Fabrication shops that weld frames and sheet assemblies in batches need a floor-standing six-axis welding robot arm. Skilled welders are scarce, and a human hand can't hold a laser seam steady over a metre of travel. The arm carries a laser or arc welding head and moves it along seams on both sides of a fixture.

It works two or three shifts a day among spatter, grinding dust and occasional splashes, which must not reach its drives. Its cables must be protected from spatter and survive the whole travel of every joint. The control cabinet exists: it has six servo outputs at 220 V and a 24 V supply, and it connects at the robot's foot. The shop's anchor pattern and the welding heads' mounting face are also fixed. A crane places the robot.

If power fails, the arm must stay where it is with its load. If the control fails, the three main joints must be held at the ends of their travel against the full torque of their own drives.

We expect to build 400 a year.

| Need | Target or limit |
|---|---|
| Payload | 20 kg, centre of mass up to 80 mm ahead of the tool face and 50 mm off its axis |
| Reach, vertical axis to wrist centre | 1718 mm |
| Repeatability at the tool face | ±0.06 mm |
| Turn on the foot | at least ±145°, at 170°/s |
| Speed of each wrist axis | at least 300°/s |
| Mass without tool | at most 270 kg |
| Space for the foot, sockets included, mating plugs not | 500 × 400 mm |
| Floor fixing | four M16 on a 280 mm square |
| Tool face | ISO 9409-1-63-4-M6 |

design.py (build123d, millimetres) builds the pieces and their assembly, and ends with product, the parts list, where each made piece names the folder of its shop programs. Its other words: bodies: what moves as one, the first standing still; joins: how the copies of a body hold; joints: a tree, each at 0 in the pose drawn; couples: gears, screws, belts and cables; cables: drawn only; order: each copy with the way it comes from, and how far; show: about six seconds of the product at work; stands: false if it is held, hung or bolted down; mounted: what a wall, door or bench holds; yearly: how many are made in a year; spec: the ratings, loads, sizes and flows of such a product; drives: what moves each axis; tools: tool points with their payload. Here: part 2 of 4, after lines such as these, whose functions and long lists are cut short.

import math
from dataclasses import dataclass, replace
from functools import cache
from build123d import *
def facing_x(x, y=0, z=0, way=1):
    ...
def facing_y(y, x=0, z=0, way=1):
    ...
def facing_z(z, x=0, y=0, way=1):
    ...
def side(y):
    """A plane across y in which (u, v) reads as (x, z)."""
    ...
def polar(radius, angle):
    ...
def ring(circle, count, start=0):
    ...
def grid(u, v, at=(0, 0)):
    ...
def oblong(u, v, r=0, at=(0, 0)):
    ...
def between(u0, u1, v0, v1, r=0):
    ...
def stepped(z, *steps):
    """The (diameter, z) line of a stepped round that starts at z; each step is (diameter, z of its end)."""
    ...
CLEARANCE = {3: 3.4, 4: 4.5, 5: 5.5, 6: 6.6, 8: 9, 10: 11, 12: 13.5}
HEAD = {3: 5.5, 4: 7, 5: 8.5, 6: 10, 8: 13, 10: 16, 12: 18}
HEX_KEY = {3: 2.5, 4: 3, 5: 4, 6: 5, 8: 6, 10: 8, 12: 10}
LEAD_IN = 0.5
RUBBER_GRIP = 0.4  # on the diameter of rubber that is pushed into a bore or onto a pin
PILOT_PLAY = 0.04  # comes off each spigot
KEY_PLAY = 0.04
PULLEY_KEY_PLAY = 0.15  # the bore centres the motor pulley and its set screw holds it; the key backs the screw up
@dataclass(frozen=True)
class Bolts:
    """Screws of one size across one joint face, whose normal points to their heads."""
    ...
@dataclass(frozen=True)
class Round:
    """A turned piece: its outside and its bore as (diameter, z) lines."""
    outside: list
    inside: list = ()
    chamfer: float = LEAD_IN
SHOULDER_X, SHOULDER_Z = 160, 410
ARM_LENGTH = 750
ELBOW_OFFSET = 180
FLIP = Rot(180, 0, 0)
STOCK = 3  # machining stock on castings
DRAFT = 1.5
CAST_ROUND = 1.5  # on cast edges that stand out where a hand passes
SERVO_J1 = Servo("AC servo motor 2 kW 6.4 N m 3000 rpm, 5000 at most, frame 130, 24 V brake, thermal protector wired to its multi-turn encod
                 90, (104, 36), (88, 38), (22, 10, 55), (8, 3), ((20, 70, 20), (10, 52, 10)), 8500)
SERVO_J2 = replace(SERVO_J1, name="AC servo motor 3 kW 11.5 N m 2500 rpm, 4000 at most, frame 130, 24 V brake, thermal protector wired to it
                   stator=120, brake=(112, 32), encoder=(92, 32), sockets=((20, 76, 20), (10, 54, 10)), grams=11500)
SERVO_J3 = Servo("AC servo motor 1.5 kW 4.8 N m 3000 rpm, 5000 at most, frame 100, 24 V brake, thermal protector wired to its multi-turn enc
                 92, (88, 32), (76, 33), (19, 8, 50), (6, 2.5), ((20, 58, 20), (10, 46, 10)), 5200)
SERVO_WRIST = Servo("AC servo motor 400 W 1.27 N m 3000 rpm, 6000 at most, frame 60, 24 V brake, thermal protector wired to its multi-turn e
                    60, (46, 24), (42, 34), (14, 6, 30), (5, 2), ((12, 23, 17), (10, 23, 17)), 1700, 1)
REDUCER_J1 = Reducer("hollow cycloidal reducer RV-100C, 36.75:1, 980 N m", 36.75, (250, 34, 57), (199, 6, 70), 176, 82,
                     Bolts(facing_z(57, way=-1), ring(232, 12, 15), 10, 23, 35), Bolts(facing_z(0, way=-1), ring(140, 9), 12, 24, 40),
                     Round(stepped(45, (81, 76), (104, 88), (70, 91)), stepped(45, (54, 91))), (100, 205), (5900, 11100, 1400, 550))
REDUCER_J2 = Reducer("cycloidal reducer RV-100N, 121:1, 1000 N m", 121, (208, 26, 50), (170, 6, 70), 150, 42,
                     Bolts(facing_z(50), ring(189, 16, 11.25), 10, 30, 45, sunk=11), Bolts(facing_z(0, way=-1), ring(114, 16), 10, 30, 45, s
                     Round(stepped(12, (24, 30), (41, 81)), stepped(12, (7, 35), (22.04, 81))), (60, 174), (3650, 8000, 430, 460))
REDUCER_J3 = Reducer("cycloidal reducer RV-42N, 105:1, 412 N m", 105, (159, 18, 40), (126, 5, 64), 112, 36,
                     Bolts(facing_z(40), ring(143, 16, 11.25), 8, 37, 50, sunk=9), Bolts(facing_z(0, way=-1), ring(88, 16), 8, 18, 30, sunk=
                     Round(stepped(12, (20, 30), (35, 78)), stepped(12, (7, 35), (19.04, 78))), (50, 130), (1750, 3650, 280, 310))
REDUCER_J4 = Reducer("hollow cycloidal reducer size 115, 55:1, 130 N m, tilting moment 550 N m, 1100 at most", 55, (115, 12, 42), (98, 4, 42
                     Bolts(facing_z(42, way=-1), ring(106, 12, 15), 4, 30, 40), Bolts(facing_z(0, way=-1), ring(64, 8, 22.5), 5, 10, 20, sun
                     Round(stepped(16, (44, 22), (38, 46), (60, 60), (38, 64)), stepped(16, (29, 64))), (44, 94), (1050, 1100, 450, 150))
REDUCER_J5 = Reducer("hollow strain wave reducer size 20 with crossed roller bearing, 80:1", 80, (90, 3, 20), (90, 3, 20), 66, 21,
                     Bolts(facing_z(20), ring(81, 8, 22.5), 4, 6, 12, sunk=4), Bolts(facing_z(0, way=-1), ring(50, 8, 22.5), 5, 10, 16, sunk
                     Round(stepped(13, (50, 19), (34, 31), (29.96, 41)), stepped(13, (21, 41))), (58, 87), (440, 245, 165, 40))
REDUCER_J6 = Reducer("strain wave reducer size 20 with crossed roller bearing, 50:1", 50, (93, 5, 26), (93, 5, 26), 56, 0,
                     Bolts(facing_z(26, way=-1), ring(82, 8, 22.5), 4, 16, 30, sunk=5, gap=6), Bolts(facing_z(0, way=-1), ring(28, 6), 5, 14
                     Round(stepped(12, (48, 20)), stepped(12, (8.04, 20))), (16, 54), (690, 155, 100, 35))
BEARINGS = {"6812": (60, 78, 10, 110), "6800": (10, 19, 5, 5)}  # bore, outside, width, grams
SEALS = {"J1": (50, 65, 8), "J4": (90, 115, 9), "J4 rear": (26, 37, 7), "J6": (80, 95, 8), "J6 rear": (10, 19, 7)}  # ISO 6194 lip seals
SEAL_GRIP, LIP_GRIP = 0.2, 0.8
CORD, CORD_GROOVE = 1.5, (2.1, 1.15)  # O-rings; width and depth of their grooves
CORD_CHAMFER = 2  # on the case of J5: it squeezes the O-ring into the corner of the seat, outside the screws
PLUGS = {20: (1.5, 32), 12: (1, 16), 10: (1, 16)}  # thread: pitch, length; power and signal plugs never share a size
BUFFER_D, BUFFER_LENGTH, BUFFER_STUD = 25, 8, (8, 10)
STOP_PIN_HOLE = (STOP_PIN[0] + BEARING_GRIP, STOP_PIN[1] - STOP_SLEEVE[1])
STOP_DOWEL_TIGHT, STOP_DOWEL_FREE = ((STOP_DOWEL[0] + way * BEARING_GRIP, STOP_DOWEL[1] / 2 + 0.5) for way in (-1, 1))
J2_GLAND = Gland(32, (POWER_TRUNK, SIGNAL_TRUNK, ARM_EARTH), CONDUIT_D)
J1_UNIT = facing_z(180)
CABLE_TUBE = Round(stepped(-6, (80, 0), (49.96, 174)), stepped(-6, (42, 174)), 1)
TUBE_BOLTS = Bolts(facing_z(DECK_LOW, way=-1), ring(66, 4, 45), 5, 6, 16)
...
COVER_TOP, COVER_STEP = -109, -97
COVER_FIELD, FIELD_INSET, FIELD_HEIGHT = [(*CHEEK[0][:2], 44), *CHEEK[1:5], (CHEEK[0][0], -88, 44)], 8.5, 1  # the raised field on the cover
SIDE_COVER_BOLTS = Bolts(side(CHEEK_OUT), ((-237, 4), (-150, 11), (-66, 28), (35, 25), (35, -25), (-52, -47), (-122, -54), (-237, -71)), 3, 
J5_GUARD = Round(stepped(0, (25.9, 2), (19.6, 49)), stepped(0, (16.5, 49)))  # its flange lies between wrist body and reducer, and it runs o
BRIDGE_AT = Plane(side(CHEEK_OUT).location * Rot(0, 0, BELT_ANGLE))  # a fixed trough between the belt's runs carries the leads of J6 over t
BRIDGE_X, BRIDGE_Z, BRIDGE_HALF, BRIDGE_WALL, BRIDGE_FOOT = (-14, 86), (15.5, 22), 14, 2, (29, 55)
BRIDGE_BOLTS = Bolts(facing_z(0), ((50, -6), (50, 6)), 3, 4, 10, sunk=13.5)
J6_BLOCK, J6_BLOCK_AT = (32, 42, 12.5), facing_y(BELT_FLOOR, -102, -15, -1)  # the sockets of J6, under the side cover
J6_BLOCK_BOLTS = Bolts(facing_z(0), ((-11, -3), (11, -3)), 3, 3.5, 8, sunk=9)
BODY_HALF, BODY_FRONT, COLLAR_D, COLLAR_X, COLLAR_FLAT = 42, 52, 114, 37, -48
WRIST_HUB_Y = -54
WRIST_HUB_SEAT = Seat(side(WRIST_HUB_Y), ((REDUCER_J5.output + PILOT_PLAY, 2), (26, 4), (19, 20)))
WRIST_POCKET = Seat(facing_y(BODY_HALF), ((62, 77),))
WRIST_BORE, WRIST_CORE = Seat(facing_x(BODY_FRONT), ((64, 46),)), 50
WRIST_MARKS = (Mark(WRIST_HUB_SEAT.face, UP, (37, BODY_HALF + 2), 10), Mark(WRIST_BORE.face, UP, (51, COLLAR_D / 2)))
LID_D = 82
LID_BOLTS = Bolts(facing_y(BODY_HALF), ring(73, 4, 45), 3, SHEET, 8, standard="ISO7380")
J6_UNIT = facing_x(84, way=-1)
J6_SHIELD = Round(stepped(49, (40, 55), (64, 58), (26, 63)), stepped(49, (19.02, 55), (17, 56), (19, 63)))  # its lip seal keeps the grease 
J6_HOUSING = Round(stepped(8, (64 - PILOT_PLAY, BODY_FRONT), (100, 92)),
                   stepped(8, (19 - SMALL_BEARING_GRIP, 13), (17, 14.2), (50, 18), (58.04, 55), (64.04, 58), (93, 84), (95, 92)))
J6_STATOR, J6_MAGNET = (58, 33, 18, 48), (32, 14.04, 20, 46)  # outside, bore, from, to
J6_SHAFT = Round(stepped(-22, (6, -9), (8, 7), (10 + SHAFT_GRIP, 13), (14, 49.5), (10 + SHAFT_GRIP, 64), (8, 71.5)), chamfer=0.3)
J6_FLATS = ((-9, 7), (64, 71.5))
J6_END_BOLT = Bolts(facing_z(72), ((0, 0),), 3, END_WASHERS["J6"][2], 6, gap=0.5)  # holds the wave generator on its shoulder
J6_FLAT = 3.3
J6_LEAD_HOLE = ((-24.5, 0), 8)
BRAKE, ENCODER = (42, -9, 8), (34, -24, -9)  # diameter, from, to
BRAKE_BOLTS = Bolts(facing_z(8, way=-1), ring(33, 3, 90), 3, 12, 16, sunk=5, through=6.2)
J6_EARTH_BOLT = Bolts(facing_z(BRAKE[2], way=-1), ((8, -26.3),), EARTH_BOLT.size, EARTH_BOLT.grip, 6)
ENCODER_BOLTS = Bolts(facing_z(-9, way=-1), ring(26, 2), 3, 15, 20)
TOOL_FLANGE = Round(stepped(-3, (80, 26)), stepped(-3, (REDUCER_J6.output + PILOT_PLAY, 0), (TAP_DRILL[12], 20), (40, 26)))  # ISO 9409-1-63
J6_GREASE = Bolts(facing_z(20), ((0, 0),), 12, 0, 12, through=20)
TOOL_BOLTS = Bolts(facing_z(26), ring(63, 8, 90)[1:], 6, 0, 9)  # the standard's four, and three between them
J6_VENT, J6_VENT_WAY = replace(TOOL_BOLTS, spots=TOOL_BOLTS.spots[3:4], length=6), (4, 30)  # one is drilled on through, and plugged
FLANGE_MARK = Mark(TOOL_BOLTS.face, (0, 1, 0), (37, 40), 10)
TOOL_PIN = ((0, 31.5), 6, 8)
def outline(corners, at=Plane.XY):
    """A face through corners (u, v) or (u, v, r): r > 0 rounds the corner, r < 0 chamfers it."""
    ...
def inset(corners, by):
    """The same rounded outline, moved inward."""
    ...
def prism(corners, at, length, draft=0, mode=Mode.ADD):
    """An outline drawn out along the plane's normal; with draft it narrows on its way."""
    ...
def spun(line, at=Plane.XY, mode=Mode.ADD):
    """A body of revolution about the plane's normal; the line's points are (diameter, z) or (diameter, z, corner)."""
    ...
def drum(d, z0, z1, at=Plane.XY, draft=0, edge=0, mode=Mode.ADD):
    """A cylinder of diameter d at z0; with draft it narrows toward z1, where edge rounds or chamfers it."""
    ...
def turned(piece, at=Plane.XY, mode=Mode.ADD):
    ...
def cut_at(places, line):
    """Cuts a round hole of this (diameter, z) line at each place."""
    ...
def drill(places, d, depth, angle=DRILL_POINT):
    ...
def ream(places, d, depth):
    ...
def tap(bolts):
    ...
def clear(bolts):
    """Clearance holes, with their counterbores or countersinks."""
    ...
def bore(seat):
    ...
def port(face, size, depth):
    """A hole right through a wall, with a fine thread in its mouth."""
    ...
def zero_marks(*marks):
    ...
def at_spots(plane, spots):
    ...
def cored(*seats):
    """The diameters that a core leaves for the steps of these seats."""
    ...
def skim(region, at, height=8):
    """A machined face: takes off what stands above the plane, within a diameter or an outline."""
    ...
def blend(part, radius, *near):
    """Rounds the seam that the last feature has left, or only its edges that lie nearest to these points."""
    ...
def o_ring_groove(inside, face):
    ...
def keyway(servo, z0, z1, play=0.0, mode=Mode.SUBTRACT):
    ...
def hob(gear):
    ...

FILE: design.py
@cache
def turret_guard():
    """The wall on the boss that keeps the harness from the lower arm."""
    with BuildPart() as part:
        high = GUARD_TOP[1] + 10
        spun([(BOSS_D - 2 * GUARD_WALL - 8, BOSS_TOP - 8), (BOSS_D - 5, BOSS_TOP - 8), (BOSS_D - 9, high), (BOSS_D - 2 * GUARD_WALL - 4, high)])
        prism([(0, 0), polar(BOSS_D, GUARD_ANGLES[0]), polar(BOSS_D, GUARD_ANGLES[1])], facing_z(BOSS_TOP - 9), high - BOSS_TOP + 10, 2, Mode.INTERSECT)
        prism([(-BOSS_D / 2, GUARD_TOP[0]), (0, GUARD_TOP[1]), (0, high + 5), (-BOSS_D / 2, high + 5)], side(10), BOSS_D, mode=Mode.SUBTRACT)
    return part.part


@cache
def turret_outside():
    low, parting = RING_LOW - STOCK, facing_z(RING_PARTING)
    near, far = SHOULDER_Y[0] - STOCK, SHOULDER_Y[1] + STOCK
    with BuildPart() as part:
        spun([(0, low), (SKIRT_D, low), (SKIRT_D + 1, RING_PARTING - 4), (RING_D, RING_PARTING), (RING_D - 1, RING_TOP, 3), (BOSS_D, RING_TOP, 6),
              (BOSS_D - 4, BOSS_TOP, 5), (0, BOSS_TOP)])
        prism(between(*RING_RELIEF, 8), facing_z(RING_RELIEF_Z), RING_TOP + 1 - RING_RELIEF_Z, -3, Mode.SUBTRACT)
        prism(RING_RAMP, side(RING_RELIEF[3] - 1), RING_D / 2, mode=Mode.SUBTRACT)
        add(turret_guard())
        blend(part, 3)
        pad = Plane((*J1_MOTOR_XY, RING_PARTING), x_dir=J1_MOTOR.x_dir, z_dir=(0, 0, 1))
        prism(J1_PAD_FOOT, pad, J1_MOTOR_Z + 2 - RING_PARTING, DRAFT)
        blend(part, 3)
        prism(between(*TAIL, 4), parting, TAIL_TOP - RING_PARTING, 1.1)
        prism(inset(between(*TAIL, 4), -4), parting, TAIL_LIP_TOP - RING_PARTING, 3)
        prism(between(*RING_PAD, 4), facing_z(RING_TOP - 6), RING_PAD_TOP - RING_TOP + 6, 3)
        blend(part, 2)
        prism(NOSE, parting, low - RING_PARTING, DRAFT)
        prism(NOSE, parting, RING_TOP - 1 - RING_PARTING, DRAFT)
        prism([(50, RING_TOP - 6), (NOSE_X - 3, RING_TOP - 6), (NOSE_X + 2, RING_TOP + 8, 30), (246, 342), (70, 342)], side(far - 7), far - near - 12)
        blend(part, 4, (120, near, RING_TOP), (120, far, RING_TOP))
        prism(between(*STOP_PAD_X, RING_TOP - 3, 320, 4), side(near + 8), 8)
        spun([(0, near), (SHOULDER_D, near, -4), (SHOULDER_D, far, -4), (0, far)], facing_y(0, SHOULDER_X, SHOULDER_Z))
        crown = SHOULDER_Z + SHOULDER_D / 2
        prism(between(SHOULDER_X - 16, SHOULDER_X + 16, EYE_Y - 8, SHOULDER_Y[1] - 4, 4), facing_z(crown - 5), EYE_PAD_TOP - crown + 5, 3)
        blend(part, 4)
        prism([(SHOULDER_X - 16, crown), (SHOULDER_X + 15, crown), (SHOULDER_X + 13, EYE_TOP, 12), (SHOULDER_X - 13, EYE_TOP, 12)], side(EYE_AT.origin.Y), EYE_THICK)
    return part.part


@cache
def turret_room():
    """The gear room of J1."""
    with BuildPart() as part:
        d, top = GEAR_ROOM
        pilot = REDUCER_J1.case[0] - 2 * STOCK
        spun([(0, RING_LOW - 35), (pilot - 3, RING_LOW - 35), (pilot, RING_PARTING - 1), (d + 2, RING_PARTING - 1), (d, top, 5), (BOSS_CORE + 2, top),
              (BOSS_CORE, BOSS_TOP + 25), (0, BOSS_TOP + 25)])
        drum(54, J1_MOTOR_Z - 68, J1_MOTOR_Z + 25, facing_z(0, *J1_MOTOR_XY), DRAFT)
    return part.part


@cache
def shoulder_room():
    """The seats of J2 and the window under them."""
    with BuildPart() as part:
        near, far = SHOULDER_Y
        rim, body, recess, pilot = cored(J2_CASE_SEAT, J2_MOTOR_SEAT)
        shoulder, floor = (near + depth - STOCK for _, depth in J2_CASE_SEAT.steps)
        web = far - J2_MOTOR_SEAT.steps[0][1] + STOCK
        spun([(0, near - 10), *stepped(near - 10, (rim, shoulder), (body, floor), (pilot, web), (recess, far + 10)), (0, far + 10)], facing_y(0, SHOULDER_X, SHOULDER_Z))
        prism([(94, RING_TOP + 4, 5), (250, RING_TOP + 4), (250, 306), (200, 299, 40), (165, 291, 40), (94, 308, 5)], side(far - 15), far - near - 37)
    return part.part


J1_PAD_SKIM = oblong(J1_PAD + 6, J1_PAD + 6, 24)


def make_turret():
    with BuildPart() as part:
        add(turret_outside())
        add([turret_room(), shoulder_room()], mode=Mode.SUBTRACT)
        skim(2 * NOSE_X + 30, facing_z(RING_LOW, way=-1))
        skim(J1_PAD_SKIM, J1_PAD_FACE)
        skim(oblong(RING_D, 2 * BOSS_TOP), facing_x(TAIL_LIP_X, way=-1))
        drill([Pos(*spot, RING_TOP) for spot in RING_HOLES], RING_HOLE_D, RING_TOP - RING_LOW + 1)
        skim(SHOULDER_D + 2, J2_CASE_SEAT.face, 20)
        skim(between(SHOULDER_X - 44, SHOULDER_X + 40, STOP_PAD_LOW, 330), side(SHOULDER_Y[0]), STOCK + 0.5)
        skim(SHOULDER_D + 2, J2_MOTOR_SEAT.face, 20)
        for seat in (J1_CASE_SEAT, J1_BEARING_SEAT, J1_MOTOR_SEAT, J2_CASE_SEAT, J2_MOTOR_SEAT):
            bore(seat)
        clear(REDUCER_J2.case_bolts.on(J2_UNIT))
        drill([EYE_AT.location], EYE_HOLE, EYE_THICK + 1)
        for bolts in (REDUCER_J1.case_bolts.on(J1_UNIT), SERVO_J1.bolts.on(J1_MOTOR), SERVO_J2.bolts.on(J2_MOTOR), DOG_BOLTS.on(DOG_AT), *LIFTING_HOLES,
                      STOP_BOLTS.on(STOP_AT), BRACKET_BOLTS.on(BRACKET_AT), J1_GREASE, J2_GREASE):
            tap(bolts)
        ream([*at_spots(DOG_AT, DOG_DOWELS), *at_spots(STOP_AT, STOP_DOWELS)], *STOP_DOWEL_TIGHT)
        zero_marks(*TURRET_MARKS)
    return part.part


def arm_section(z, rear, front, out):
    """Coved toward the outside, and drafted both ways from the parting."""
    lean, cove = (ARM_PARTING - out) * math.tan(math.radians(3)), ARM_COVE
    half = lambda x, way: [(x + way * 0.4, ARM_IN, 4), (x, ARM_PARTING), (x + way * lean, out + cove, 4), (x + way * (lean + 0.62 * cove), out + 0.62 * cove, 9),
                           (x + way * (lean + cove), out, 4)]
    return outline([*half(rear, 1), *reversed(half(front, -1))], facing_z(z))


def j2_lug(way, corners):
    with BuildPart() as part:
        prism([(way * (STOP_BLOCK[0] / 2 + BUFFER_LENGTH + u - 0.4), *rest) for u, *rest in corners], side(ARM_PARTING + 2), ARM_PARTING + 2 - LUG_Y, 1.1)
        fillet(part.faces().filter_by(Axis.Y).edges(), CAST_ROUND)
    return part.part


@cache
def arm_outside():
    top = facing_y(0, z=ARM_LENGTH)
    with BuildPart() as part:
        loft([arm_section(*row) for row in ARM_ROWS])
        ring_d, ring_y = HUB_RING
        spun([(0, HUB_OUT), (HUB_D - 2, HUB_OUT, 3), (HUB_D + 4, ARM_PARTING), (HUB_D + 4, ring_y - 4, 4), (ring_d, ring_y, 2), (ring_d, HUB_FACE + STOCK),
              (0, HUB_FACE + STOCK)], facing_y(0))
        spun([(0, TOP_HUB_OUT), (TOP_HUB_CROWN, TOP_HUB_OUT, 3), (TOP_HUB_D, ARM_PARTING - 1), (TOP_HUB_D - 2, TOP_HUB_FACE + STOCK), (0, TOP_HUB_FACE + STOCK)], top)
        add([Rot(0, -angle, 0) * j2_lug(way, corners) for angle, way, corners in zip(J2_STOPS, (-1, 1), (J2_REAR_LUG, J2_LUG))])
        drum(J3_STOP_BOSS, ARM_PARTING - J3_STOP_Y, STOCK, J3_STOP, 3)
        blend(part, 4)
        loft([keyhole(ARM_PARTING, 11), keyhole(HUB_OUT + 1, 7.5)], ruled=True)
        for spot in CLAMP_BOSSES:
            prism(CLAMP_BOSS_FOOT, facing_y(CLAMP_TOP + CLAMP_BOSS_HEIGHT, *spot, -1), CLAMP_BOSS_HEIGHT + 2, CLAMP_BOSS_DRAFT)
            blend(part, 4)
    return part.part


@cache
def arm_room():
    """The hollow, with the pocket at each end."""
    with BuildPart() as part:
        rows = [row for row in ARM_ROWS if LOBE_AT[1] - 45 < row[0] < ARM_LENGTH - 50]
        loft([outline([(rear + ARM_WALL + 1, ARM_IN - ARM_WALL, 8), (rear + ARM_WALL + 5, out + 27, 8), (rear + 31, out + ARM_WALL, 8), (front - 31, out + ARM_WALL, 8),
                       (front - ARM_WALL - 5, out + 27, 8), (front - ARM_WALL - 1, ARM_IN - ARM_WALL, 8)], facing_z(z)) for z, rear, front, out in rows])
        prism(between(-200, 200, *ARM_HOLLOW), side(0), 300, mode=Mode.INTERSECT)
        loft([keyhole(POCKET_FLOOR, -2), keyhole(HUB_OUT - 30, 1)], ruled=True)
        prism(SCOOP, side(TOP_HUB_OUT), 100, -DRAFT)
        for seat, (d, floor) in zip(CAP_SEATS, CAP_RECESSES):
            depth = seat.face.origin.Y - floor
            spun([(26, 3), (d, 3), (d - 2, depth, 3), (30, depth, 3)], seat.face)
    return part.part


def keyhole(y, grown):
    """The lower pocket: a round over the hub that runs up into a lobe."""
    big, small = POCKET_D / 2 + grown, LOBE_D / 2 + grown
    way, reach = math.degrees(math.atan2(LOBE_AT[1], LOBE_AT[0])), math.hypot(*LOBE_AT)
    spread = math.degrees(math.acos((big - small) / reach))
    lobe = lambda angle: Vector(LOBE_AT) + Vector(polar(small, angle))
    with BuildSketch(side(y)) as sketch:
        with BuildLine():
            ThreePointArc(polar(big, way + spread), polar(big, way + 180), polar(big, way - spread))
            Line(polar(big, way - spread), lobe(way - spread))
            ThreePointArc(lobe(way - spread), lobe(way), lobe(way + spread))
            Line(lobe(way + spread), polar(big, way + spread))
        make_face()
    return sketch.sketch.face()


def make_lower_arm():
    with BuildPart() as part:
        add(arm_outside())
        add(arm_room(), mode=Mode.SUBTRACT)
        skim(HUB_RING[0] + 4, HUB_SEAT.face)
        skim(TOP_HUB_D + 4, TOP_HUB_SEAT.face)
        skim(J3_STOP_BOSS + 4, J3_STOP)
        for seat in CAP_SEATS:
            (d, depth), = seat.steps
            skim(d, seat.face.offset(-depth), 50)
        for spot in CLAMP_BOSSES:
            skim(oblong(60, 40, 0, spot), side(CLAMP_TOP))
        for seat in (HUB_SEAT, TOP_HUB_SEAT):
            bore(seat)
        for face in ARM_PORTS:
            port(face, J2_GLAND.thread, ARM_PORT_DEPTH)
        drill([facing_y(ARM_IN, *spot).location for spot in ARM_HOLES], ARM_HOLE_D, ARM_IN - TOP_HUB_OUT + 1)
        for bolts in ARM_HUB_BOLTS:
            clear(bolts)
        drum(STOP_PIN_HOLE[0], 0.5, -STOP_PIN_HOLE[1], J3_STOP, mode=Mode.SUBTRACT)
        for bolts in (*CAP_BOLTS, CLAMP_HOLES, HOOD_BOLTS.on(HOOD_AT), ARM_EARTH_BOLT):
            tap(bolts)
        zero_marks(*ARM_MARKS)
    return part.part


ARM_HUB_BOLTS = [REDUCER_J2.output_bolts.on(facing_y(J2_UNIT.origin.Y)),
                 REDUCER_J3.output_bolts.on(facing_y(J3_UNIT.origin.Y, z=ARM_LENGTH))]


def neck_section(along, front, rear, wall=0):
    at = Plane(Pos(0, 0, -ELBOW_OFFSET) * Rot(0, -NECK_ANGLE, 0) * facing_x(along).location)
    half, lean = NECK_HALF - wall, 1.5
    return outline([(0, front + wall), (half, front + wall + lean, 13 - wall), (half, rear - wall - lean, 13 - wall), (0, rear - wall),
                    (-half, rear - wall - lean, 13 - wall), (-half, front + wall + lean, 13 - wall)], at)


J3_LUGS = [Plane((0, 0, -ELBOW_OFFSET), x_dir=(polar(1, angle)[0], 0, polar(1, angle)[1]), z_dir=(0, -1, 0)) for angle in J3_LUG_ANGLES]
J3_LUG_OUTLINE = between(70, J3_STOP_R + 15, -15, 15, 14)


def j3_web():
    with BuildPart() as part:
        hub = facing_y(0, z=-ELBOW_OFFSET, way=-1)
        drum(J3_WEB_D, J3_LUG_RIB[0] + 1, -J3_WEB_Y, hub, DRAFT, 4)
        prism([(0, 0), *(polar(J3_WEB_D, angle) for angle in J3_LUG_ANGLES)], hub, -J3_LUG_Y, mode=Mode.INTERSECT)
    return part.part


@cache
def elbow_outside():
    j3, near, far = facing_y(0, z=-ELBOW_OFFSET), BARREL_Y[0] - STOCK, BARREL_Y[1] + STOCK
    with BuildPart() as part:
        loft([neck_section(*row) for row in NECK_ROWS])
        prism(between(J4_FRONT - 7, 400, -300, 100), side(100), 200, mode=Mode.SUBTRACT)
        spun([(0, near), (BARREL_D - 6, near), (BARREL_D - 4, -NECK_HALF - 7, 6), (BARREL_D + 1, -NECK_HALF + 2, 6), (BARREL_D + 3, 0), (BARREL_D, far), (0, far)], j3)
        blend(part, 8)
        add(j3_web())
        for lug in J3_LUGS:
            prism(J3_LUG_OUTLINE, lug.offset(J3_LUG_RIB[0]), J3_LUG_RIB[1] - J3_LUG_RIB[0], DRAFT)
            drum(J3_LUG_D, J3_LUG_RIB[1] - 2, -J3_LUG_Y, lug.shift_origin(lug.from_local_coords((J3_STOP_R, 0))), DRAFT, 2)
        spun([(0, J4_WALL - STOCK), (J4_BARREL_D - 16, J4_WALL + 2), (J4_BARREL_D, 200, 30), (J4_RING_D - 5, 246, 15), (J4_RING_D + 2, 254, 4), (J4_RING_D, J4_FRONT + STOCK),
              (0, J4_FRONT + STOCK)], facing_x(0))
        blend(part, 8, (J4_FRONT - 15, 16, -J4_RING_D / 2))
        for reach in (STOCK - SEAM_Y, -CASE_FAR):
            prism(inset(CASE_OUTLINE, -2), side(0), reach, DRAFT)
        for reach in (CHIN_HALF, -CHIN_HALF):
            prism(CHIN, side(0), reach, 3)
        drum(LEAD_BOSS, -10, CHIN_HALF - PORT_Y, ELBOW_PORTS[1][0], DRAFT)
        prism(between(J4_WALL - STOCK - 2, 206, -J4_BLOCK_HALF, J4_BLOCK_HALF, 5), side(0), -J4_BLOCK_Y, 1.1)
        prism(between(184, 236, -11, 11, 10), facing_z(55), J4_GREASE.face.origin.Z - 55)
    return part.part


@cache
def elbow_room():
    """The cable room under the cover, the hollow neck, and the rough bore for the gland of J3."""
    with BuildPart() as part:
        loft([neck_section(*row, ELBOW_WALL) for row in NECK_ROWS[1:]])
        drum(BARREL_D + 8, -60, 60, facing_y(0, z=-ELBOW_OFFSET), mode=Mode.SUBTRACT)
        prism([(J4_WALL - 6, 0), (J4_WALL - 6, -56), (200, -56), (206, -66), (300, -66), (300, 0)], side(60), 120, mode=Mode.SUBTRACT)
        prism([(116, -18, 5), (151, -103, 8), (190, -86, 5), (176, -57, 5), (151, -57, 4), (151, -18, 5)], side(CASE_FAR - ELBOW_WALL), CASE_FAR - ELBOW_WALL + 44)
        prism(ROOM, side(JUNCTION_BOLTS.face.origin.Y), 115)
        drum(PORT_CORE, -PORT_Y, 27, ELBOW_PORTS[0][0])
    return part.part


@cache
def j4_room():
    with BuildPart() as part:
        spun([(0, 30), *stepped(30, *((d - 2 * STOCK, STOCK - depth) for d, depth in J4_SEAT.steps[:2]), (J4_CORE, -115)), (0, -115)], J4_SEAT.face)
    return part.part


@cache
def j3_room():
    with BuildPart() as part:
        near, far = BARREL_Y
        rim, body, recess, pilot = cored(J3_CASE_SEAT, J3_MOTOR_SEAT)
        shoulder, floor = (near + depth - STOCK for _, depth in J3_CASE_SEAT.steps)
        web = far - J3_MOTOR_SEAT.steps[0][1] + STOCK
        spun([(0, near - 30), (rim - 3, near - 30), (rim, near - STOCK), *stepped(near, (rim, shoulder), (body, floor), (pilot, web), (recess, far + STOCK))[1:],
              (recess - 3, far + 30), (0, far + 30)], facing_y(0, z=-ELBOW_OFFSET))
    return part.part


J4_MOTOR_FACE = between(-31, 45, -48, 31, 8)


def make_elbow():
    with BuildPart() as part:
        add(elbow_outside())
        for room in (elbow_room(), j4_room(), j3_room()):
            add(room, mode=Mode.SUBTRACT)
        skim(BARREL_D, J3_CASE_SEAT.face, STOCK + 0.5)
        skim(BARREL_D + 4, J3_MOTOR_SEAT.face, STOCK + 0.5)
        skim(between(80, 242, -66, 88, 8), side(SEAM_Y), 12)
        skim(J4_RING_D + 6, J4_SEAT.face)
        skim(J4_MOTOR_FACE, J4_MOTOR_SEAT.face)
        for seat in (J3_CASE_SEAT, J3_MOTOR_SEAT, J4_SEAT, J4_MOTOR_SEAT):
            bore(seat)
        clear(REDUCER_J3.case_bolts.on(J3_UNIT))
        for bolts in (SERVO_J3.bolts.on(J3_MOTOR), SERVO_WRIST.bolts.on(J4_MOTOR), REDUCER_J4.case_bolts.on(J4_UNIT), ELBOW_COVER_BOLTS,
                      JUNCTION_BOLTS, BONDING_BOLT, J3_GREASE, J4_GREASE, J4_VENT):
            tap(bolts)
        drill([J4_GREASE.face.location], *J4_GREASE_WAY)
        for face, gland, depth in ELBOW_PORTS:
            skim(PORT_FACE, face, 3)
            port(face, gland.thread, depth)
        skim(USER_SEAT, USER_PORT)
        port(USER_PORT, USER_THREAD, USER_DEPTH)
        zero_marks(*ELBOW_MARKS)
    return part.part


def dome(wall, start):
    """The elbow cover's dome, or with a wall the room under it."""
    seam, crown = inset(CASE_OUTLINE, wall), inset(CROWN_OUTLINE, wall / 2)
    loft([outline(inset(seam, -0.2), side(start)), outline(seam, side(SEAM_Y - 7)), outline(inset(crown, -4), side(CROWN_Y + 3 + wall)),
          outline(crown, side(CROWN_Y + wall))], ruled=True)

def snout_section(at, less):
    """Drafted both ways from the parting."""
    half, deep, r = (SNOUT[0] - less) / 2, (SNOUT[1] - less) / 2, 14 - less / 2
    parting = COVER_PARTING - SNOUT_PLANE.origin.Y
    flank = [(-deep, half - 1, r), (parting, half), (deep, half - 0.7, r)]
    return outline([*flank, *((u, -v, *corner) for u, v, *corner in reversed(flank))], SNOUT_PLANE.offset(at))


@cache
def elbow_cover_outside():
    with BuildPart() as part:
        loft([snout_section(*row) for row in ((4, 14), (12, 0), (SNOUT[2], 0))], ruled=True)
        prism(inset(CASE_OUTLINE, -4), side(COVER_PARTING), -40, -DRAFT, Mode.SUBTRACT)
        dome(0, COVER_PARTING)
    return part.part


@cache
def elbow_cover_room():
    width, depth, length = SNOUT
    with BuildPart() as part:
        prism(oblong(depth - 10, width - 10, 9), SNOUT_PLANE.offset(14), SNOUT_FLOOR - 20)
        prism(inset(CASE_OUTLINE, -9), side(SEAM_Y - 6), -40, mode=Mode.SUBTRACT)
        dome(COVER_WALL + 1, SEAM_Y + 6)
        for place in ELBOW_COVER_BOLTS.places():
            drum(15, -8, 40, Plane(place), mode=Mode.SUBTRACT)
    return part.part


@cache
def snout_mouth():
    with BuildPart() as part:
        prism(oblong(SNOUT[1] - 10, SNOUT[0] - 10, 9), SNOUT_PLANE.offset(SNOUT_FLOOR), 20)
    return part.part


def make_elbow_cover():
    with BuildPart() as part:
        add(elbow_cover_outside())
        add([elbow_cover_room(), snout_mouth()], mode=Mode.SUBTRACT)
        skim(inset(CASE_OUTLINE, -4), side(SEAM_Y - GASKET), -8)
        clear(ELBOW_COVER_BOLTS)
    return part.part


def oval(x, near, far, below, above, fullness, wall=0):
    """A section of the forearm: a full ellipse with its own reach to each side."""
    swell = lambda c, minus, plus: math.copysign(abs(c) ** (2 / fullness), c) * ((plus if c > 0 else minus) - wall)
    points = [Vector(x, swell(c, near, far), swell(s, below, above)) for c, s in ring(2, 16, 11.25)]
    return Face(Wire([Edge.make_spline(points, periodic=True, parameters=list(range(17)))]))


@cache
def tube_outside():
    rows = [(ROOT_X - STOCK, *TUBE_ROWS[0][1:]), *TUBE_ROWS[1:-1], (SPLIT_X + STOCK, *TUBE_ROWS[-1][1:])]
    with BuildPart() as panel:
        loft([oval(x, near + raised, far - 6, below - 5, above + raised, fullness) for (x, near, far, below, above, fullness), raised in zip(rows, TUBE_PANEL)])
        prism([(ROOT_X, -90), (SPLIT_X + 20, -90), (SPLIT_X + 20, PANEL_CREASE[1]), (ROOT_X, PANEL_CREASE[0])], side(-20), 60, 5, Mode.INTERSECT)
    with BuildPart() as part:
        loft([oval(*row) for row in rows])
        add(panel.part)
    return part.part


@cache
def tube_room():
    with BuildPart() as part:
        loft([oval(*row, TUBE_WALL) for row in TUBE_ROWS])
        spun([(0, ROOT_X + ROOT_WALL), (100, ROOT_X + ROOT_WALL), (170, ROOT_X + ROOT_WALL + 18), (170, SPLIT_X - TUBE_RING - 30), (92, SPLIT_X - TUBE_RING),
              (0, SPLIT_X - TUBE_RING)], facing_x(0), Mode.INTERSECT)
        blend(part, 5)
        drum(*cored(ROOT_SEAT), ROOT_X - 40, ROOT_X + 20, facing_x(0))
        drum(*cored(SPLIT_SEAT), SPLIT_X - 30, SPLIT_X + 40, facing_x(0))
    return part.part


def make_forearm_tube():
    with BuildPart() as part:
        add(tube_outside())
        add(tube_room(), mode=Mode.SUBTRACT)
        for seat in (ROOT_SEAT, SPLIT_SEAT):
            skim(180, seat.face)
            bore(seat)
        clear(ROOT_BOLTS)
        tap(SPLIT_BOLTS)
        ream([facing_x(ROOT_X, *ROOT_DOWEL, -1).location], DOWEL_FREE, DOWEL_DEPTH)
        ream([facing_x(SPLIT_X, *SPLIT_DOWEL).location], DOWEL_TIGHT, DOWEL_DEPTH)
        zero_marks(ROOT_MARK)
    return part.part


def head_rows(start):
    return [(start, *TUBE_ROWS[-1][1:]), (-190, 68, 57, 66, 59, 2.4), (-120, 62, 56, 52, 56, 2.4), (-60, 56, 54, 44, 44, 2.4)]


@cache
def head_outside():
    with BuildPart() as part:
        for reach in (STOCK - CHEEK_OUT, -BELLY_FAR):
            prism(inset(CHEEK, -1.6), side(0), reach, 1.1)
        loft([oval(*row) for row in head_rows(HEAD_CAST_X)])
        blend(part, 8, (-200, -67, 17))
    return part.part


@cache
def head_scoop():
    """The room in which the wrist swings."""
    with BuildPart() as part:
        with BuildSketch(facing_z(-100)):
            with BuildLine():
                Spline(HEAD_SCOOP, tangents=((0, -1), (1, 0)))
                Polyline(HEAD_SCOOP[-1], (80, CHEEK_IN), (80, HEAD_SCOOP[0][1]), HEAD_SCOOP[0])
            make_face()
        extrude(amount=200)
        prism(inset(CHEEK_FACE, STOCK), J5_SEAT.face, STOCK, DRAFT, Mode.SUBTRACT)
    return part.part


@cache
def head_room():
    """The motor room, and the belt room that opens under the side cover."""
    x, z = J5_MOTOR_AT
    with BuildPart() as part:
        loft([oval(*row, TUBE_WALL) for row in head_rows(HEAD_X)])
        prism(between(HEAD_X + 12, BULKHEAD[0], -100, 100), side(100), 200, mode=Mode.INTERSECT)
        prism(between(x - 35, BULKHEAD[0] + 1, z - 33, z + 33, 5), side(BELLY_FAR - TUBE_WALL), 165)
        prism([(-226, 5, 4), (-140, 5, 20), (-74, 19, 8), (-54, 0, 20), (-60, -36, 8), (-128, -44, 8), (-128, -7, 5), (-226, -7, 4)], side(BELT_FLOOR), 53)
        drum(HEAD_BORE, HEAD_X - 40, HEAD_X + 20, facing_x(0))
    return part.part


@cache
def head_recess():
    """Between the webs, in front of the bulkhead."""
    with BuildPart() as part:
        loft([oval(*row, TUBE_WALL) for row in head_rows(HEAD_X)])
        prism(between(BULKHEAD[1], -70, CHEEK_IN + 1, 100), facing_z(-100), 200, mode=Mode.INTERSECT)
    return part.part


@cache
def j5_room():
    with BuildPart() as part:
        (d, depth), (neck, _) = J5_SEAT.steps
        spun([(0, STOCK + 2), *stepped(STOCK + 2, (d - 2 * STOCK, STOCK - depth), (neck - 2 * STOCK, -60)), (0, -60)], J5_SEAT.face)
    return part.part


def make_forearm_head():
    with BuildPart() as part:
        add(head_outside())
        for room in (head_scoop(), head_room(), head_recess(), j5_room()):
            add(room, mode=Mode.SUBTRACT)
        skim(oblong(600, 300), side(CHEEK_OUT))
        skim(CHEEK_FACE, J5_SEAT.face)
        spigot = SPLIT_SEAT.steps[0][0] - PILOT_PLAY
        spun([(0, 9), (0, SPIGOT_LENGTH), (spigot, SPIGOT_LENGTH, -LEAD_IN), (spigot, 0), (200, 0), (200, 9)], facing_x(HEAD_X, way=-1), Mode.SUBTRACT)
        skim(PLATE_POCKET, PLATE_BOLTS.face, 10)
        bore(J5_SEAT)
        clear(REDUCER_J5.case_bolts.on(J5_UNIT))
        clear(replace(SPLIT_BOLTS, face=facing_x(HEAD_X)))
        ream([facing_x(HEAD_X, *SPLIT_DOWEL, -1).location], DOWEL_FREE, DOWEL_DEPTH)
        for bolts in (SIDE_COVER_BOLTS, PLATE_BOLTS, ACCESS_PLUGS, BRIDGE_BOLTS.on(BRIDGE_AT), J6_BLOCK_BOLTS.on(J6_BLOCK_AT)):
            tap(bolts)
        zero_marks(HEAD_MARK)
    return part.part


PLATE_POCKET = [(u + math.copysign(PLATE_SLOT / 2, u), v, r) for u, v, r in inset(MOTOR_PLATE, -1)]


@cache
def side_cover_outside():
    rim = side(CHEEK_OUT - GASKET + 2)
    with BuildPart() as part:
        loft([outline(inset(CHEEK, by), at) for by, at in ((1.5, rim), (2.2, side(COVER_STEP)), (5, side(COVER_TOP + 2)), (7, side(COVER_TOP)))], ruled=True)
        prism(inset(COVER_FIELD, FIELD_INSET), side(COVER_TOP), FIELD_HEIGHT, 20)
    return part.part


@cache
def side_cover_room():
    with BuildPart() as part:
        loft([outline(inset(CHEEK, by), side(y)) for by, y in ((5.8, CHEEK_OUT + 3), (6.6, COVER_STEP), (9, COVER_TOP + COVER_WALL))], ruled=True)
        fillet(part.faces().sort_by(Axis.Y)[0].edges(), 2.5)
        for place in SIDE_COVER_BOLTS.places():
            drum(13, 30, -5, Plane(place), DRAFT, mode=Mode.SUBTRACT)
    return part.part


def make_side_cover():
    with BuildPart() as part:
        add(side_cover_outside())
        add(side_cover_room(), mode=Mode.SUBTRACT)
        skim(oblong(600, 300), side(CHEEK_OUT - GASKET), -8)
        clear(SIDE_COVER_BOLTS)
    return part.part


@cache
def wrist_outside():
    body = [(COLLAR_X + 4, -BODY_HALF - 1), (COLLAR_X + 4, BODY_HALF + 1), (-BODY_HALF - 1, BODY_HALF + 1, BODY_HALF), (-BODY_HALF - 1, -BODY_HALF - 1, BODY_HALF)]
    with BuildPart() as part:
        spun([(0, COLLAR_X - 2), (COLLAR_D, COLLAR_X + 2, 2), (COLLAR_D, BODY_FRONT + STOCK), (0, BODY_FRONT + STOCK)], facing_x(0))
        prism(between(0, 80, -70, 70), side(COLLAR_FLAT), 20, mode=Mode.SUBTRACT)
        for reach in (BODY_HALF + 2, -BODY_HALF - STOCK):
            prism(body, side(0), reach, DRAFT)
        drum(2 * BODY_HALF - 2, BODY_HALF, STOCK - WRIST_HUB_Y, side(0), DRAFT)
        prism(between(20, COLLAR_X + 5, -27, 27), side(-BODY_HALF), -BODY_HALF - COLLAR_FLAT, 3)
    return part.part


@cache
def wrist_room():
    with BuildPart() as part:
        rough, floor = *cored(WRIST_POCKET), STOCK - WRIST_POCKET.steps[0][1]
        spun([(0, floor), (rough, floor), (rough, 2), (rough - 1, 22), (0, 22)], WRIST_POCKET.face)
        drum(WRIST_CORE, -WRIST_BORE.steps[0][1], 30, WRIST_BORE.face)
    return part.part


def make_wrist_body():
    with BuildPart() as part:
        add(wrist_outside())
        add(wrist_room(), mode=Mode.SUBTRACT)
        skim(COLLAR_D + 4, WRIST_BORE.face)
        skim(LID_D + 8, WRIST_POCKET.face, 20)
        skim(2 * BODY_HALF + 4, WRIST_HUB_SEAT.face)
        for seat in (WRIST_POCKET, WRIST_BORE, WRIST_HUB_SEAT):
            bore(seat)
        clear(REDUCER_J5.output_bolts.on(J5_UNIT))
        for bolts in (REDUCER_J6.case_bolts.on(J6_UNIT), LID_BOLTS):
            tap(bolts)
        zero_marks(*WRIST_MARKS)
    return part.part


# ================================================================ turned pieces and gears
def make_round(piece):
    with BuildPart() as part:
        turned(piece)
    return part.part


def make_cable_tube():
    with BuildPart() as part:
        turned(CABLE_TUBE)
        clear(replace(TUBE_BOLTS, face=facing_z(0, way=-1)))
    return part.part


def make_pinion(blank, gear, servo):
    with BuildPart() as part:
        turned(blank)
        hob(gear)
        keyway(servo, 0, gear.end, KEY_PLAY)
    return part.part


def make_j1_pinion():
    return make_pinion(J1_PINION_BLANK, J1_PINION, SERVO_J1)


def make_j4_pinion():
    return make_pinion(J4_PINION_BLANK, J4_PINION, SERVO_WRIST)


def make_wheel(blank, gear, bolts):
    with BuildPart() as part:
        turned(blank)
        hob(gear)
        clear(bolts)
    return part.part


def make_centre_gear():
    return make_wheel(CENTRE_GEAR_BLANK, CENTRE_GEAR, CENTRE_GEAR_BOLTS)


def make_j4_gear():
    return make_wheel(J4_GEAR_BLANK, J4_GEAR, J4_GEAR_BOLTS)


SLEEVE_BOLTS = replace(REDUCER_J4.output_bolts, face=facing_z(0))
SLEEVE_THREADS = replace(ROOT_BOLTS, face=facing_z(ROOT_X - SLEEVE_AT.origin.X))


def make_j4_sleeve():
    with BuildPart() as part:
        turned(SLEEVE)
        clear(SLEEVE_BOLTS)
        tap(SLEEVE_THREADS)
        ream([SLEEVE_THREADS.face.location * Pos(*ROOT_DOWEL)], DOWEL_TIGHT, DOWEL_DEPTH)
    return part.part


def make_j4_guard():
    return make_round(J4_GUARD)


def make_j5_guard():
    return make_round(J5_GUARD)


def belt_grooves(blank):
    """HTD grooves from the flange to the end of the rim."""
    floor, (_, low), (_, high) = PULLEY_D / 2 - GROOVE_DEPTH, *blank.outside[2:4]
    with BuildSketch(facing_z(low)) as grooves:
        with PolarLocations(floor + 4, BELT_TEETH):
            SlotOverall(8, GROOVE_D)
    extrude(grooves.sketch, high - low, mode=Mode.SUBTRACT)


def radial_screws(z, bore_d, outside_d, angles):
    """Set screws M4 that run from a bore to the outside."""
    wall = (outside_d - bore_d) / 2
    return [Bolts(Plane((*polar(outside_d / 2, a), z), x_dir=(0, 0, 1), z_dir=(*polar(1, a), 0)), ((0, 0),), 4, 0, wall, through=wall) for a in angles]


MOTOR_PULLEY_SCREWS = radial_screws(16.5, SERVO_WRIST.shaft[0], MOTOR_PULLEY.outside[-1][0], [180])
WRIST_PULLEY_SCREWS = radial_screws(PULLEY_SCREW_Z, WRIST_PULLEY.inside[0][0], PULLEY_D, [0, 96])


def make_motor_pulley():
    with BuildPart() as part:
        turned(MOTOR_PULLEY)
        belt_grooves(MOTOR_PULLEY)
        keyway(SERVO_WRIST, 0, MOTOR_PULLEY.outside[-1][1], PULLEY_KEY_PLAY)
        tap(MOTOR_PULLEY_SCREWS[0])
    return part.part


def make_wrist_pulley():
    with BuildPart() as part:
        turned(WRIST_PULLEY)
        belt_grooves(WRIST_PULLEY)
        for screw in WRIST_PULLEY_SCREWS:
            tap(screw)
    return part.part


J6_HOUSING_BOLTS = replace(REDUCER_J6.case_bolts, face=facing_z(BODY_FRONT), grip=REDUCER_J6.case_bolts.gap, sunk=0)
TOOL_FLANGE_BOLTS = replace(REDUCER_J6.output_bolts, face=facing_z(0))


def make_j6_housing():
    with BuildPart() as part:
        turned(J6_HOUSING)
        clear(J6_HOUSING_BOLTS)
        tap(BRAKE_BOLTS)
        tap(J6_EARTH_BOLT)
        drill([Pos(*J6_LEAD_HOLE[0], BRAKE[2]) * Rot(180, 0, 0)], J6_LEAD_HOLE[1], J6_STATOR[2] - BRAKE[2] + 1)
    return part.part


def make_j6_shield():
    return make_round(J6_SHIELD)


def make_j6_shaft():
    with BuildPart() as part:
        turned(J6_SHAFT)
        for low, high in J6_FLATS:
            prism(between(J6_FLAT, 8, -6, 6), facing_z(low), high - low, mode=Mode.SUBTRACT)
        tap(J6_END_BOLT)
    return part.part


def make_tool_flange():
    with BuildPart() as part:
        turned(TOOL_FLANGE)
        clear(TOOL_FLANGE_BOLTS)
        tap(TOOL_BOLTS)
        tap(J6_GREASE)
        drill(J6_VENT.places(), *J6_VENT_WAY)
        ream([TOOL_BOLTS.face.location * Pos(*TOOL_PIN[0])], *TOOL_PIN[1:])
        zero_marks(FLANGE_MARK)
    return part.part


# ================================================================ milled, moulded and printed pieces
def make_j1_dog():
    with BuildPart() as part:
        prism(oblong(*DOG[:2]), Plane.XY, DOG[2])
        prism(oblong(*DOG_TONGUE[:2], 0, ((DOG[0] - DOG_TONGUE[0]) / 2, 0)), Plane.XY, DOG_TONGUE[2])
        clear(DOG_BOLTS)
        ream([Pos(*spot) * FLIP for spot in DOG_DOWELS], *STOP_DOWEL_FREE)
    return part.part


def make_stop_block():
    with BuildPart() as part:
        prism(oblong(*STOP_BLOCK[:2]), Plane.XY, STOP_BLOCK[2])
        clear(STOP_BOLTS)
        ream([Pos(*spot) * FLIP for spot in STOP_DOWELS], *STOP_DOWEL_FREE)
        for bolts in J2_BUFFERS:
            tap(bolts)
    return part.part


def hood_outside():
    with BuildPart() as part:
        drum(HOOD_D, 0, HOOD_HEIGHT, draft=DRAFT, edge=14)
        prism([polar(33, -100), (*polar(53, -92), 6), (*polar(53, -44), 6), polar(33, -36)], Plane.XY, HOOD_BOLTS.grip, DRAFT)
    return part.part


def hood_door(mode):
    half, high = HOOD_DOOR[0] / 2, HOOD_DOOR[1]
    top = half - high * math.tan(math.radians(SHUT_OFF))
    prism([(-half, 0), (half, 0), (top, high, 12), (-top, high, 12)], side(HOOD_D), HOOD_D, mode=mode)


def make_cable_hood():
    with BuildPart() as part:
        add(hood_outside())
        drum(HOOD_D - 2 * HOOD_WALL, 0, HOOD_HEIGHT - HOOD_WALL, draft=DRAFT, edge=11, mode=Mode.SUBTRACT)
        hood_door(Mode.SUBTRACT)
        clear(HOOD_BOLTS)
    return part.part


def make_cable_bridge():
    (start, end), (low, high) = BRIDGE_X, BRIDGE_Z
    with BuildPart() as part:
        trough = [(start, -BRIDGE_HALF, BRIDGE_HALF - 1), (end, -BRIDGE_HALF), (end, BRIDGE_HALF), (start, BRIDGE_HALF, BRIDGE_HALF - 1)]
        prism(trough, facing_z(low), high - low)
        prism([(u + 2 * BRIDGE_WALL * (u > 0), *rest) for u, *rest in inset(trough, BRIDGE_WALL)], facing_z(low + BRIDGE_WALL), high - low, mode=Mode.SUBTRACT)
        prism(between(*BRIDGE_FOOT, -BRIDGE_HALF + BRIDGE_WALL, BRIDGE_HALF - BRIDGE_WALL, 2), Plane.XY, low)
        drum(J5_GUARD.outside[-1][0] + 1, low, low + BRIDGE_WALL, mode=Mode.SUBTRACT)
        clear(BRIDGE_BOLTS)
    return part.part


# ================================================================ sheet
def strip(line, thickness, radius):
    """The section of a bent strip; the metal lies to the left of the line."""
    points = [Vector(*p) for p in line]
    ways = [(q - p).normalized() for p, q in zip(points, points[1:])]
    right, left = [], []
    for p, a, b in zip(points, ways[:1] + ways, ways + ways[-1:]):
        turn = a.cross(b).Z
        q = p + Vector(-a.Y - b.Y, a.X + b.X) * (thickness / (1 + a.dot(b)))
        right.append((p.X, p.Y, (radius + thickness * (turn > 0)) * (abs(turn) > 0.01)))
        left.append((q.X, q.Y, (radius + thickness * (turn < 0)) * (abs(turn) > 0.01)))
    return right + left[::-1]


BOX_BEND = SHEET + BEND_R
BOX_FLAT = (BOX_WIDTH - 2 * BOX_BEND, BOX_HEIGHT - 2 * BOX_BEND)
CLINCH_HOLE, STANDOFF_HOLE = 5.4, 4.2


def make_connector_box():
    u, v = BOX_WIDTH / 2, BOX_HEIGHT / 2
    hat = [(-u - BOX_TAB, BOX_DEPTH - SHEET), (-u, BOX_DEPTH - SHEET), (-u, 0), (u, 0), (u, BOX_DEPTH - SHEET), (u + BOX_TAB, BOX_DEPTH - SHEET)]
    with BuildPart() as part:
        prism(strip(hat, SHEET, BEND_R), side(v), BOX_HEIGHT)
        for way in (-1, 1):
            prism(oblong(BOX_WIDTH, BOX_BEND, 0, (0, way * (v - BOX_BEND / 2))), Plane.XY, BOX_BEND, mode=Mode.SUBTRACT)
            prism(oblong(BOX_WIDTH - 2 * (SHEET + BOX_CORNER), SHEET, 0, (0, way * (v - SHEET / 2))), facing_z(BOX_BEND), BOX_DEPTH - BOX_BEND)
        prism(strip([(-v, BOX_DEPTH), (-v, 0), (v, 0), (v, BOX_DEPTH)], SHEET, BEND_R), facing_x(-BOX_FLAT[0] / 2), BOX_FLAT[0])
        prism(oblong(*BOX_WINDOW, 10), Plane.XY, SHEET, mode=Mode.SUBTRACT)
        clear(replace(BOX_BOLTS, face=facing_z(BOX_DEPTH, way=-1)))
        cut_at([Pos(*spot) for spot in PANEL_BOLTS.spots], stepped(-1, (CLINCH_HOLE, SHEET + 1)))
    return part.part


def make_connector_plate():
    with BuildPart() as part:
        prism(oblong(*PANEL, 5), Plane.XY, -TAPPED_PLATE)
        prism(oblong(*POWER_CUTOUT, 3, POWER_AT), Plane.XY, -TAPPED_PLATE, mode=Mode.SUBTRACT)
        cut_at([Pos(*SIGNAL_AT)], stepped(1, (SIGNAL_D + 0.4, -TAPPED_PLATE - 1)))
        cut_at(BOARD_BOLTS.places(), stepped(0, (STANDOFF_HOLE, -STANDOFF - 1)))
        clear(PANEL_BOLTS)
        for bolts in (POWER_BOLTS, SIGNAL_BOLTS, EARTH_BOLT):
            tap(bolts)
    return part.part


def make_harness_bracket():
    width, height, foot = BRACKET
    line = [(-BRACKET_NOSE, height - PLATE), (BRACKET_X - PLATE, height - PLATE), (BRACKET_X - PLATE, 0), (BRACKET_X + foot, 0)]
    with BuildPart() as part:
        prism(strip(line, PLATE, BRACKET_R), side(width / 2), width)
        cut_at([Pos(x, 0, height) for x in BRACKET_PORTS], stepped(1, (BRACKET_PORT_D, -PLATE - 1)))
        clear(BRACKET_BOLTS)
    return part.part


def make_disc(d, bolts):
    with BuildPart() as part:
        drum(d, 0, bolts.grip)
        clear(replace(bolts, face=Plane.XY))
    return part.part


def make_hub_cap():
    return make_disc(CAP_SEATS[0].steps[0][0] - CAP_PLAY, CAP_BOLTS[0])


def make_top_cap():
    return make_disc(CAP_SEATS[1].steps[0][0] - CAP_PLAY, CAP_BOLTS[1])


def make_wrist_lid():
    return make_disc(LID_D, LID_BOLTS)


def make_motor_plate():
    with BuildPart() as part:
        prism(MOTOR_PLATE, Plane.XY, TAPPED_PLATE)
        drum(SERVO_WRIST.pilot[0] + 0.3, -1, TAPPED_PLATE + 1, mode=Mode.SUBTRACT)
        with BuildSketch():
            with Locations(*PLATE_BOLTS.spots):
                SlotCenterToCenter(PLATE_SLOT, CLEARANCE[PLATE_BOLTS.size])
        extrude(amount=TAPPED_PLATE, mode=Mode.SUBTRACT)
        tap(J5_MOTOR_BOLTS)
    return part.part


def make_gasket(corners, bolts):
    """A band under a cover's rim, with an eye at each screw that holds its spacer."""
    spacer = 2 * bolts.size
    with BuildPart() as part:
        prism(inset(corners, GASKET_BAND[1]), Plane.XY, GASKET_SHEET)
        for spot in bolts.spots:
            drum(spacer + 2 * GASKET_EYE, 0, GASKET_SHEET, facing_z(0, *spot), mode=Mode.SUBTRACT)
        opening = part.part
    with BuildPart() as part:
        prism(inset(corners, GASKET_BAND[0]), Plane.XY, GASKET_SHEET)
        add(opening, mode=Mode.SUBTRACT)
        cut_at([Pos(*spot) for spot in bolts.spots], stepped(-1, (spacer, GASKET_SHEET + 1)))
    return part.part


def make_side_gasket():
    return make_gasket(CHEEK, SIDE_COVER_BOLTS)


def make_elbow_gasket():
    return make_gasket(inset(CASE_OUTLINE, -1), ELBOW_COVER_BOLTS)


def make_plate_gasket():
    return make_gasket(inset(oblong(*PANEL, 5), -2), PANEL_BOLTS)


def make_base_clamp():
    with BuildPart() as part:
        prism(inset(WINDOW, -BASE_CLAMP_GRIP), Plane.XY, BASE_CLAMP)
        for d, u, v in BOX_LANES.values():
            drum(d - RUBBER_GRIP, 0, BASE_CLAMP, facing_z(0, u, BOX_MIDDLE + v), mode=Mode.SUBTRACT)
    return part.part


def make_battery_board():
    with BuildPart() as part:
        prism(oblong(*BOARD[:2]), Plane.XY, BOARD[2])
        cut_at([Pos(*spot) for spot in BOARD_HOLES], stepped(-1, (3.2, 3)))
        cut_at([Pos(u, row + v) for row in CELL_ROWS for u, v in HOLDER_HOLES], stepped(-1, (HOLDER_HOLE_D, 3)))
    return part.part


# ================================================================ bought units, to their catalogue sizes
@cache
def make_screw(standard, size, length):
    with BuildPart() as part:
        if standard == "ISO4026":
            drum(size, 0, -length, edge=-0.12 * size)
            top = 0
        elif standard == "ISO10642":
            spun([(0, 0), (2.24 * size, 0), (size, -0.62 * size), (size, -length, -0.1 * size), (0, -length)])
            top = 0
        else:
            head, top, edge = (HEAD[size], size, -0.1 * size) if standard == "ISO4762" else (1.9 * size, 0.55 * size, 0.45 * size)
            spun([(0, top), (head, top, edge), (head, 0), (size, 0), (size, -length, -min(0.12 * size, 0.6)), (0, -length)])
        with BuildSketch(facing_z(top)):
            RegularPolygon((HEX_KEY[size] if standard == "ISO4762" else size / 2 + 0.5 * (standard != "ISO4026")) / 2, 6, major_radius=False)
        extrude(amount=-(0.55 if standard == "ISO4762" else 0.39) * size, mode=Mode.SUBTRACT)
    return part.part


def make_tube(outside, inside, low, high, chamfer=0):
    return make_round(Round(stepped(low, (outside, high)), stepped(low, (inside, high)), chamfer))


def make_bearing(name, outer):
    """The balls are a ridge on the outer ring that runs in the inner ring's groove"""
    inside, outside, width, _ = BEARINGS[name]
    race, track = inside + 0.32 * (outside - inside), inside + 0.16 * (outside - inside)
    if outer:
        land = outside - race + inside
        return make_round(Round(stepped(0, (outside, width)), stepped(0, (land, 0.3), (race + 0.1, 0.3 * width + 0.05), (track + 0.1, 0.7 * width - 0.05),
                                                                      (race + 0.1, width - 0.3), (land, width)), 0.3))
    return make_round(Round(stepped(0, (race, 0.3 * width), (track, 0.7 * width), (race, width)), stepped(0, (inside, width)), 0.3))


def make_seal(name):
    shaft, seat, width = SEALS[name]
    inside, outside = shaft - LIP_GRIP, seat + SEAL_GRIP
    with BuildPart() as part:
        spun([(outside, 0), (outside, width), (shaft + 1, width), (shaft + 1, width / 2), (inside, width / 4 + 0.4), (inside, width / 4), (shaft + 3, width / 4),
              (shaft + 4, width - 1.5), (outside - 3, width - 1.5), (outside - 3, 0)])
    return part.part


def make_o_ring(inside):
    with BuildPart() as part:
        Torus((inside + CORD) / 2, CORD / 2)
    return part.part


def servo_rounds(servo):
    """Diameters of the rotor's journals, magnets and brake disc."""
    return servo.shaft[0] + 3, servo.frame / 2, 0.75 * servo.brake[0]


def make_stator(servo):
    journal, magnets, _ = servo_rounds(servo)
    size, flange, _ = servo.screw
    half, notch = servo.frame / 2, servo.bolts.spots[0][0] - HEAD[size] / 2 - 1.5
    with BuildPart() as part:
        prism(oblong(servo.frame, servo.frame, -0.075 * servo.frame), Plane.XY, -servo.stator)
        for u, v in grid(2 * half, 2 * half):
            prism(oblong(2 * (half - notch), 2 * (half - notch), size, (u, v)), facing_z(-flange), -servo.stator, mode=Mode.SUBTRACT)
        drum(servo.pilot[0] - PILOT_PLAY, 0, servo.pilot[1], edge=-LEAD_IN)
        o_ring_groove(servo.pilot[0], Plane.XY)
        cut_at([Pos()], stepped(servo.pilot[1], (journal + 0.1, -12), (magnets + 1, 8 - servo.stator), (journal + 0.1, -servo.stator)))
        clear(servo.bolts)
    return part.part

def make_rotor(servo):
    journal, magnets, disc = servo_rounds(servo)
    d, shoulder, length = servo.shaft
    brake, encoder = -servo.stator, -servo.stator - servo.brake[1]
    with BuildPart() as part:
        turned(Round(stepped(encoder - 12, (0.6 * servo.encoder[0], encoder - 10), (8, brake - 14), (disc, brake - 8), (journal, brake + 8.1), (magnets, -12.1),
                             (journal, shoulder), (d, length))))
        keyway(servo, shoulder + 3, length - 2, mode=Mode.ADD)
        tap(servo.end_bolt(0, 15))
    return part.part


def make_motor_can(servo, k):
    """The brake (0) or the encoder (1), each with its angled socket."""
    d, length = (servo.brake, servo.encoder)[k]
    top, mouth, size = -servo.stator - k * servo.brake[1], servo.mouths[k], servo.sockets[k][0]
    with BuildPart() as part:
        drum(d, top, top - length, edge=0.1 * d * k)
        cut_at([Pos()], stepped(top, (0.65 * d, top - 15)) if k else stepped(top, (servo_rounds(servo)[2] + 1, top - 15), (9, top - length)))
        drum(1.3 * size, 0, -abs(mouth.origin.Y) - 0.6 * size, mouth, edge=0.2 * size)
        drum(size, d / 2 - 5, mouth.origin.X, facing_x(0, 0, mouth.origin.Z))
        drum(size, 0, -0.6 * size, mouth, mode=Mode.SUBTRACT)
    return part.part


def make_plug(size):
    return make_round(Round(stepped(-size / 2, (size, 0), (1.3 * size, 0.4 * PLUGS[size][1]), (1.1 * size, 0.8 * PLUGS[size][1]), (0.85 * size, PLUGS[size][1])), chamfer=0.3))


def is_cycloidal(unit):
    return "cycloidal" in unit.name


def races(unit):
    """Bore, outside and (from, to) of each ring of the output bearing."""
    low, high = unit.case[1:]
    if is_cycloidal(unit):
        return unit.output - 12, unit.output + 6, [(low + 4, low + 18), (high - 18, high - 4)]
    return unit.output - 9, unit.output + 4, [(low + 0.5, low + 4.5)]


def cam_of(unit):
    """Diameter and end of a wave generator's cam."""
    return max(unit.drive.outside)


def make_reducer_case(unit):
    (rim, rim_low, rim_high), (body, low, high) = unit.rim, unit.case
    _, outside, _ = races(unit)
    with BuildPart() as part:
        if is_cycloidal(unit):
            turned(Round(stepped(low, (body - PILOT_PLAY, rim_low), (rim - PILOT_PLAY, rim_high), *[(body - PILOT_PLAY, high)] * (high > rim_high)),
                         stepped(low, (outside, high))))
        else:
            cam, cam_end = cam_of(unit)
            hub = [d for d, z in unit.drive.outside if z > cam_end]
            neck, end = (hub[0] + 0.1, high + 3) if hub else (J6_SHIELD.outside[-1][0] + 2, high)
            turned(Round(stepped(low, (rim - PILOT_PLAY, high), *[(neck + 5, end)] * bool(hub)),
                         stepped(low, (outside, unit.drive.outside[0][1] - 0.5), (cam + 2.2, cam_end + 0.5), (neck, end))))
        if unit is REDUCER_J5:
            spun([(rim, rim_high), (rim - 2 * CORD_CHAMFER, rim_high), (rim, rim_high - CORD_CHAMFER)], mode=Mode.SUBTRACT)
        else:
            o_ring_groove(unit.o_rings[1], facing_z(rim_high))
        (tap if unit.case_bolts.face.z_dir.Z > 0 else clear)(replace(unit.case_bolts, gap=0))
    return part.part


def make_reducer_output(unit):
    inside, _, rings = races(unit)
    start = unit.drive.outside[0][1]
    with BuildPart() as part:
        if is_cycloidal(unit):
            collar, collar_end = unit.drive.outside[1]
            room = [(unit.drive.inside[0][0], start - 0.1), (collar + 1, collar_end + 0.1)] if collar > unit.bore else [(collar / 2 + 14, start - 1)]
            turned(Round(stepped(0, (unit.output - PILOT_PLAY, unit.case[2])), stepped(0, *room, (unit.bore, unit.case[2]))))
        else:
            cam, cam_end = cam_of(unit)
            turned(Round(stepped(0, (unit.output - PILOT_PLAY, start - 1), (cam + 2, cam_end)), stepped(0, (unit.bore or 10, start - 1), (cam + 0.2, cam_end))))
        for low, high in rings:
            spun(between(inside - 0.1, unit.output + 1, low - 0.05, high + 0.05), mode=Mode.SUBTRACT)
        o_ring_groove(unit.o_rings[0], facing_z(0, way=-1))
        tap(unit.output_bolts)
    return part.part


def make_main_bearing(unit):
    """Races and rollers as one plain ring"""
    inside, outside, rings = races(unit)
    return make_tube(outside, inside, 0, rings[0][1] - rings[0][0])


def make_reducer_input(unit, servo=None, bolts=None):
    with BuildPart() as part:
        turned(unit.drive)
        if servo:
            keyway(servo, *(z for _, z in unit.drive.inside[-2:]), KEY_PLAY)
        if bolts:
            tap(bolts)
        if unit is REDUCER_J6:
            prism(between(J6_FLAT + 0.02, 5, -3, 3), facing_z(unit.drive.inside[0][1]), unit.drive.inside[1][1] - unit.drive.inside[0][1])
    return part.part


def make_j6_brake():
    d, low, high = BRAKE
    with BuildPart() as part:
        turned(Round(stepped(low, (d, high)), stepped(low, (12.1, -0.1), (26, 4.1), (15, high))))
        clear(BRAKE_BOLTS)
        tap(ENCODER_BOLTS)
    return part.part
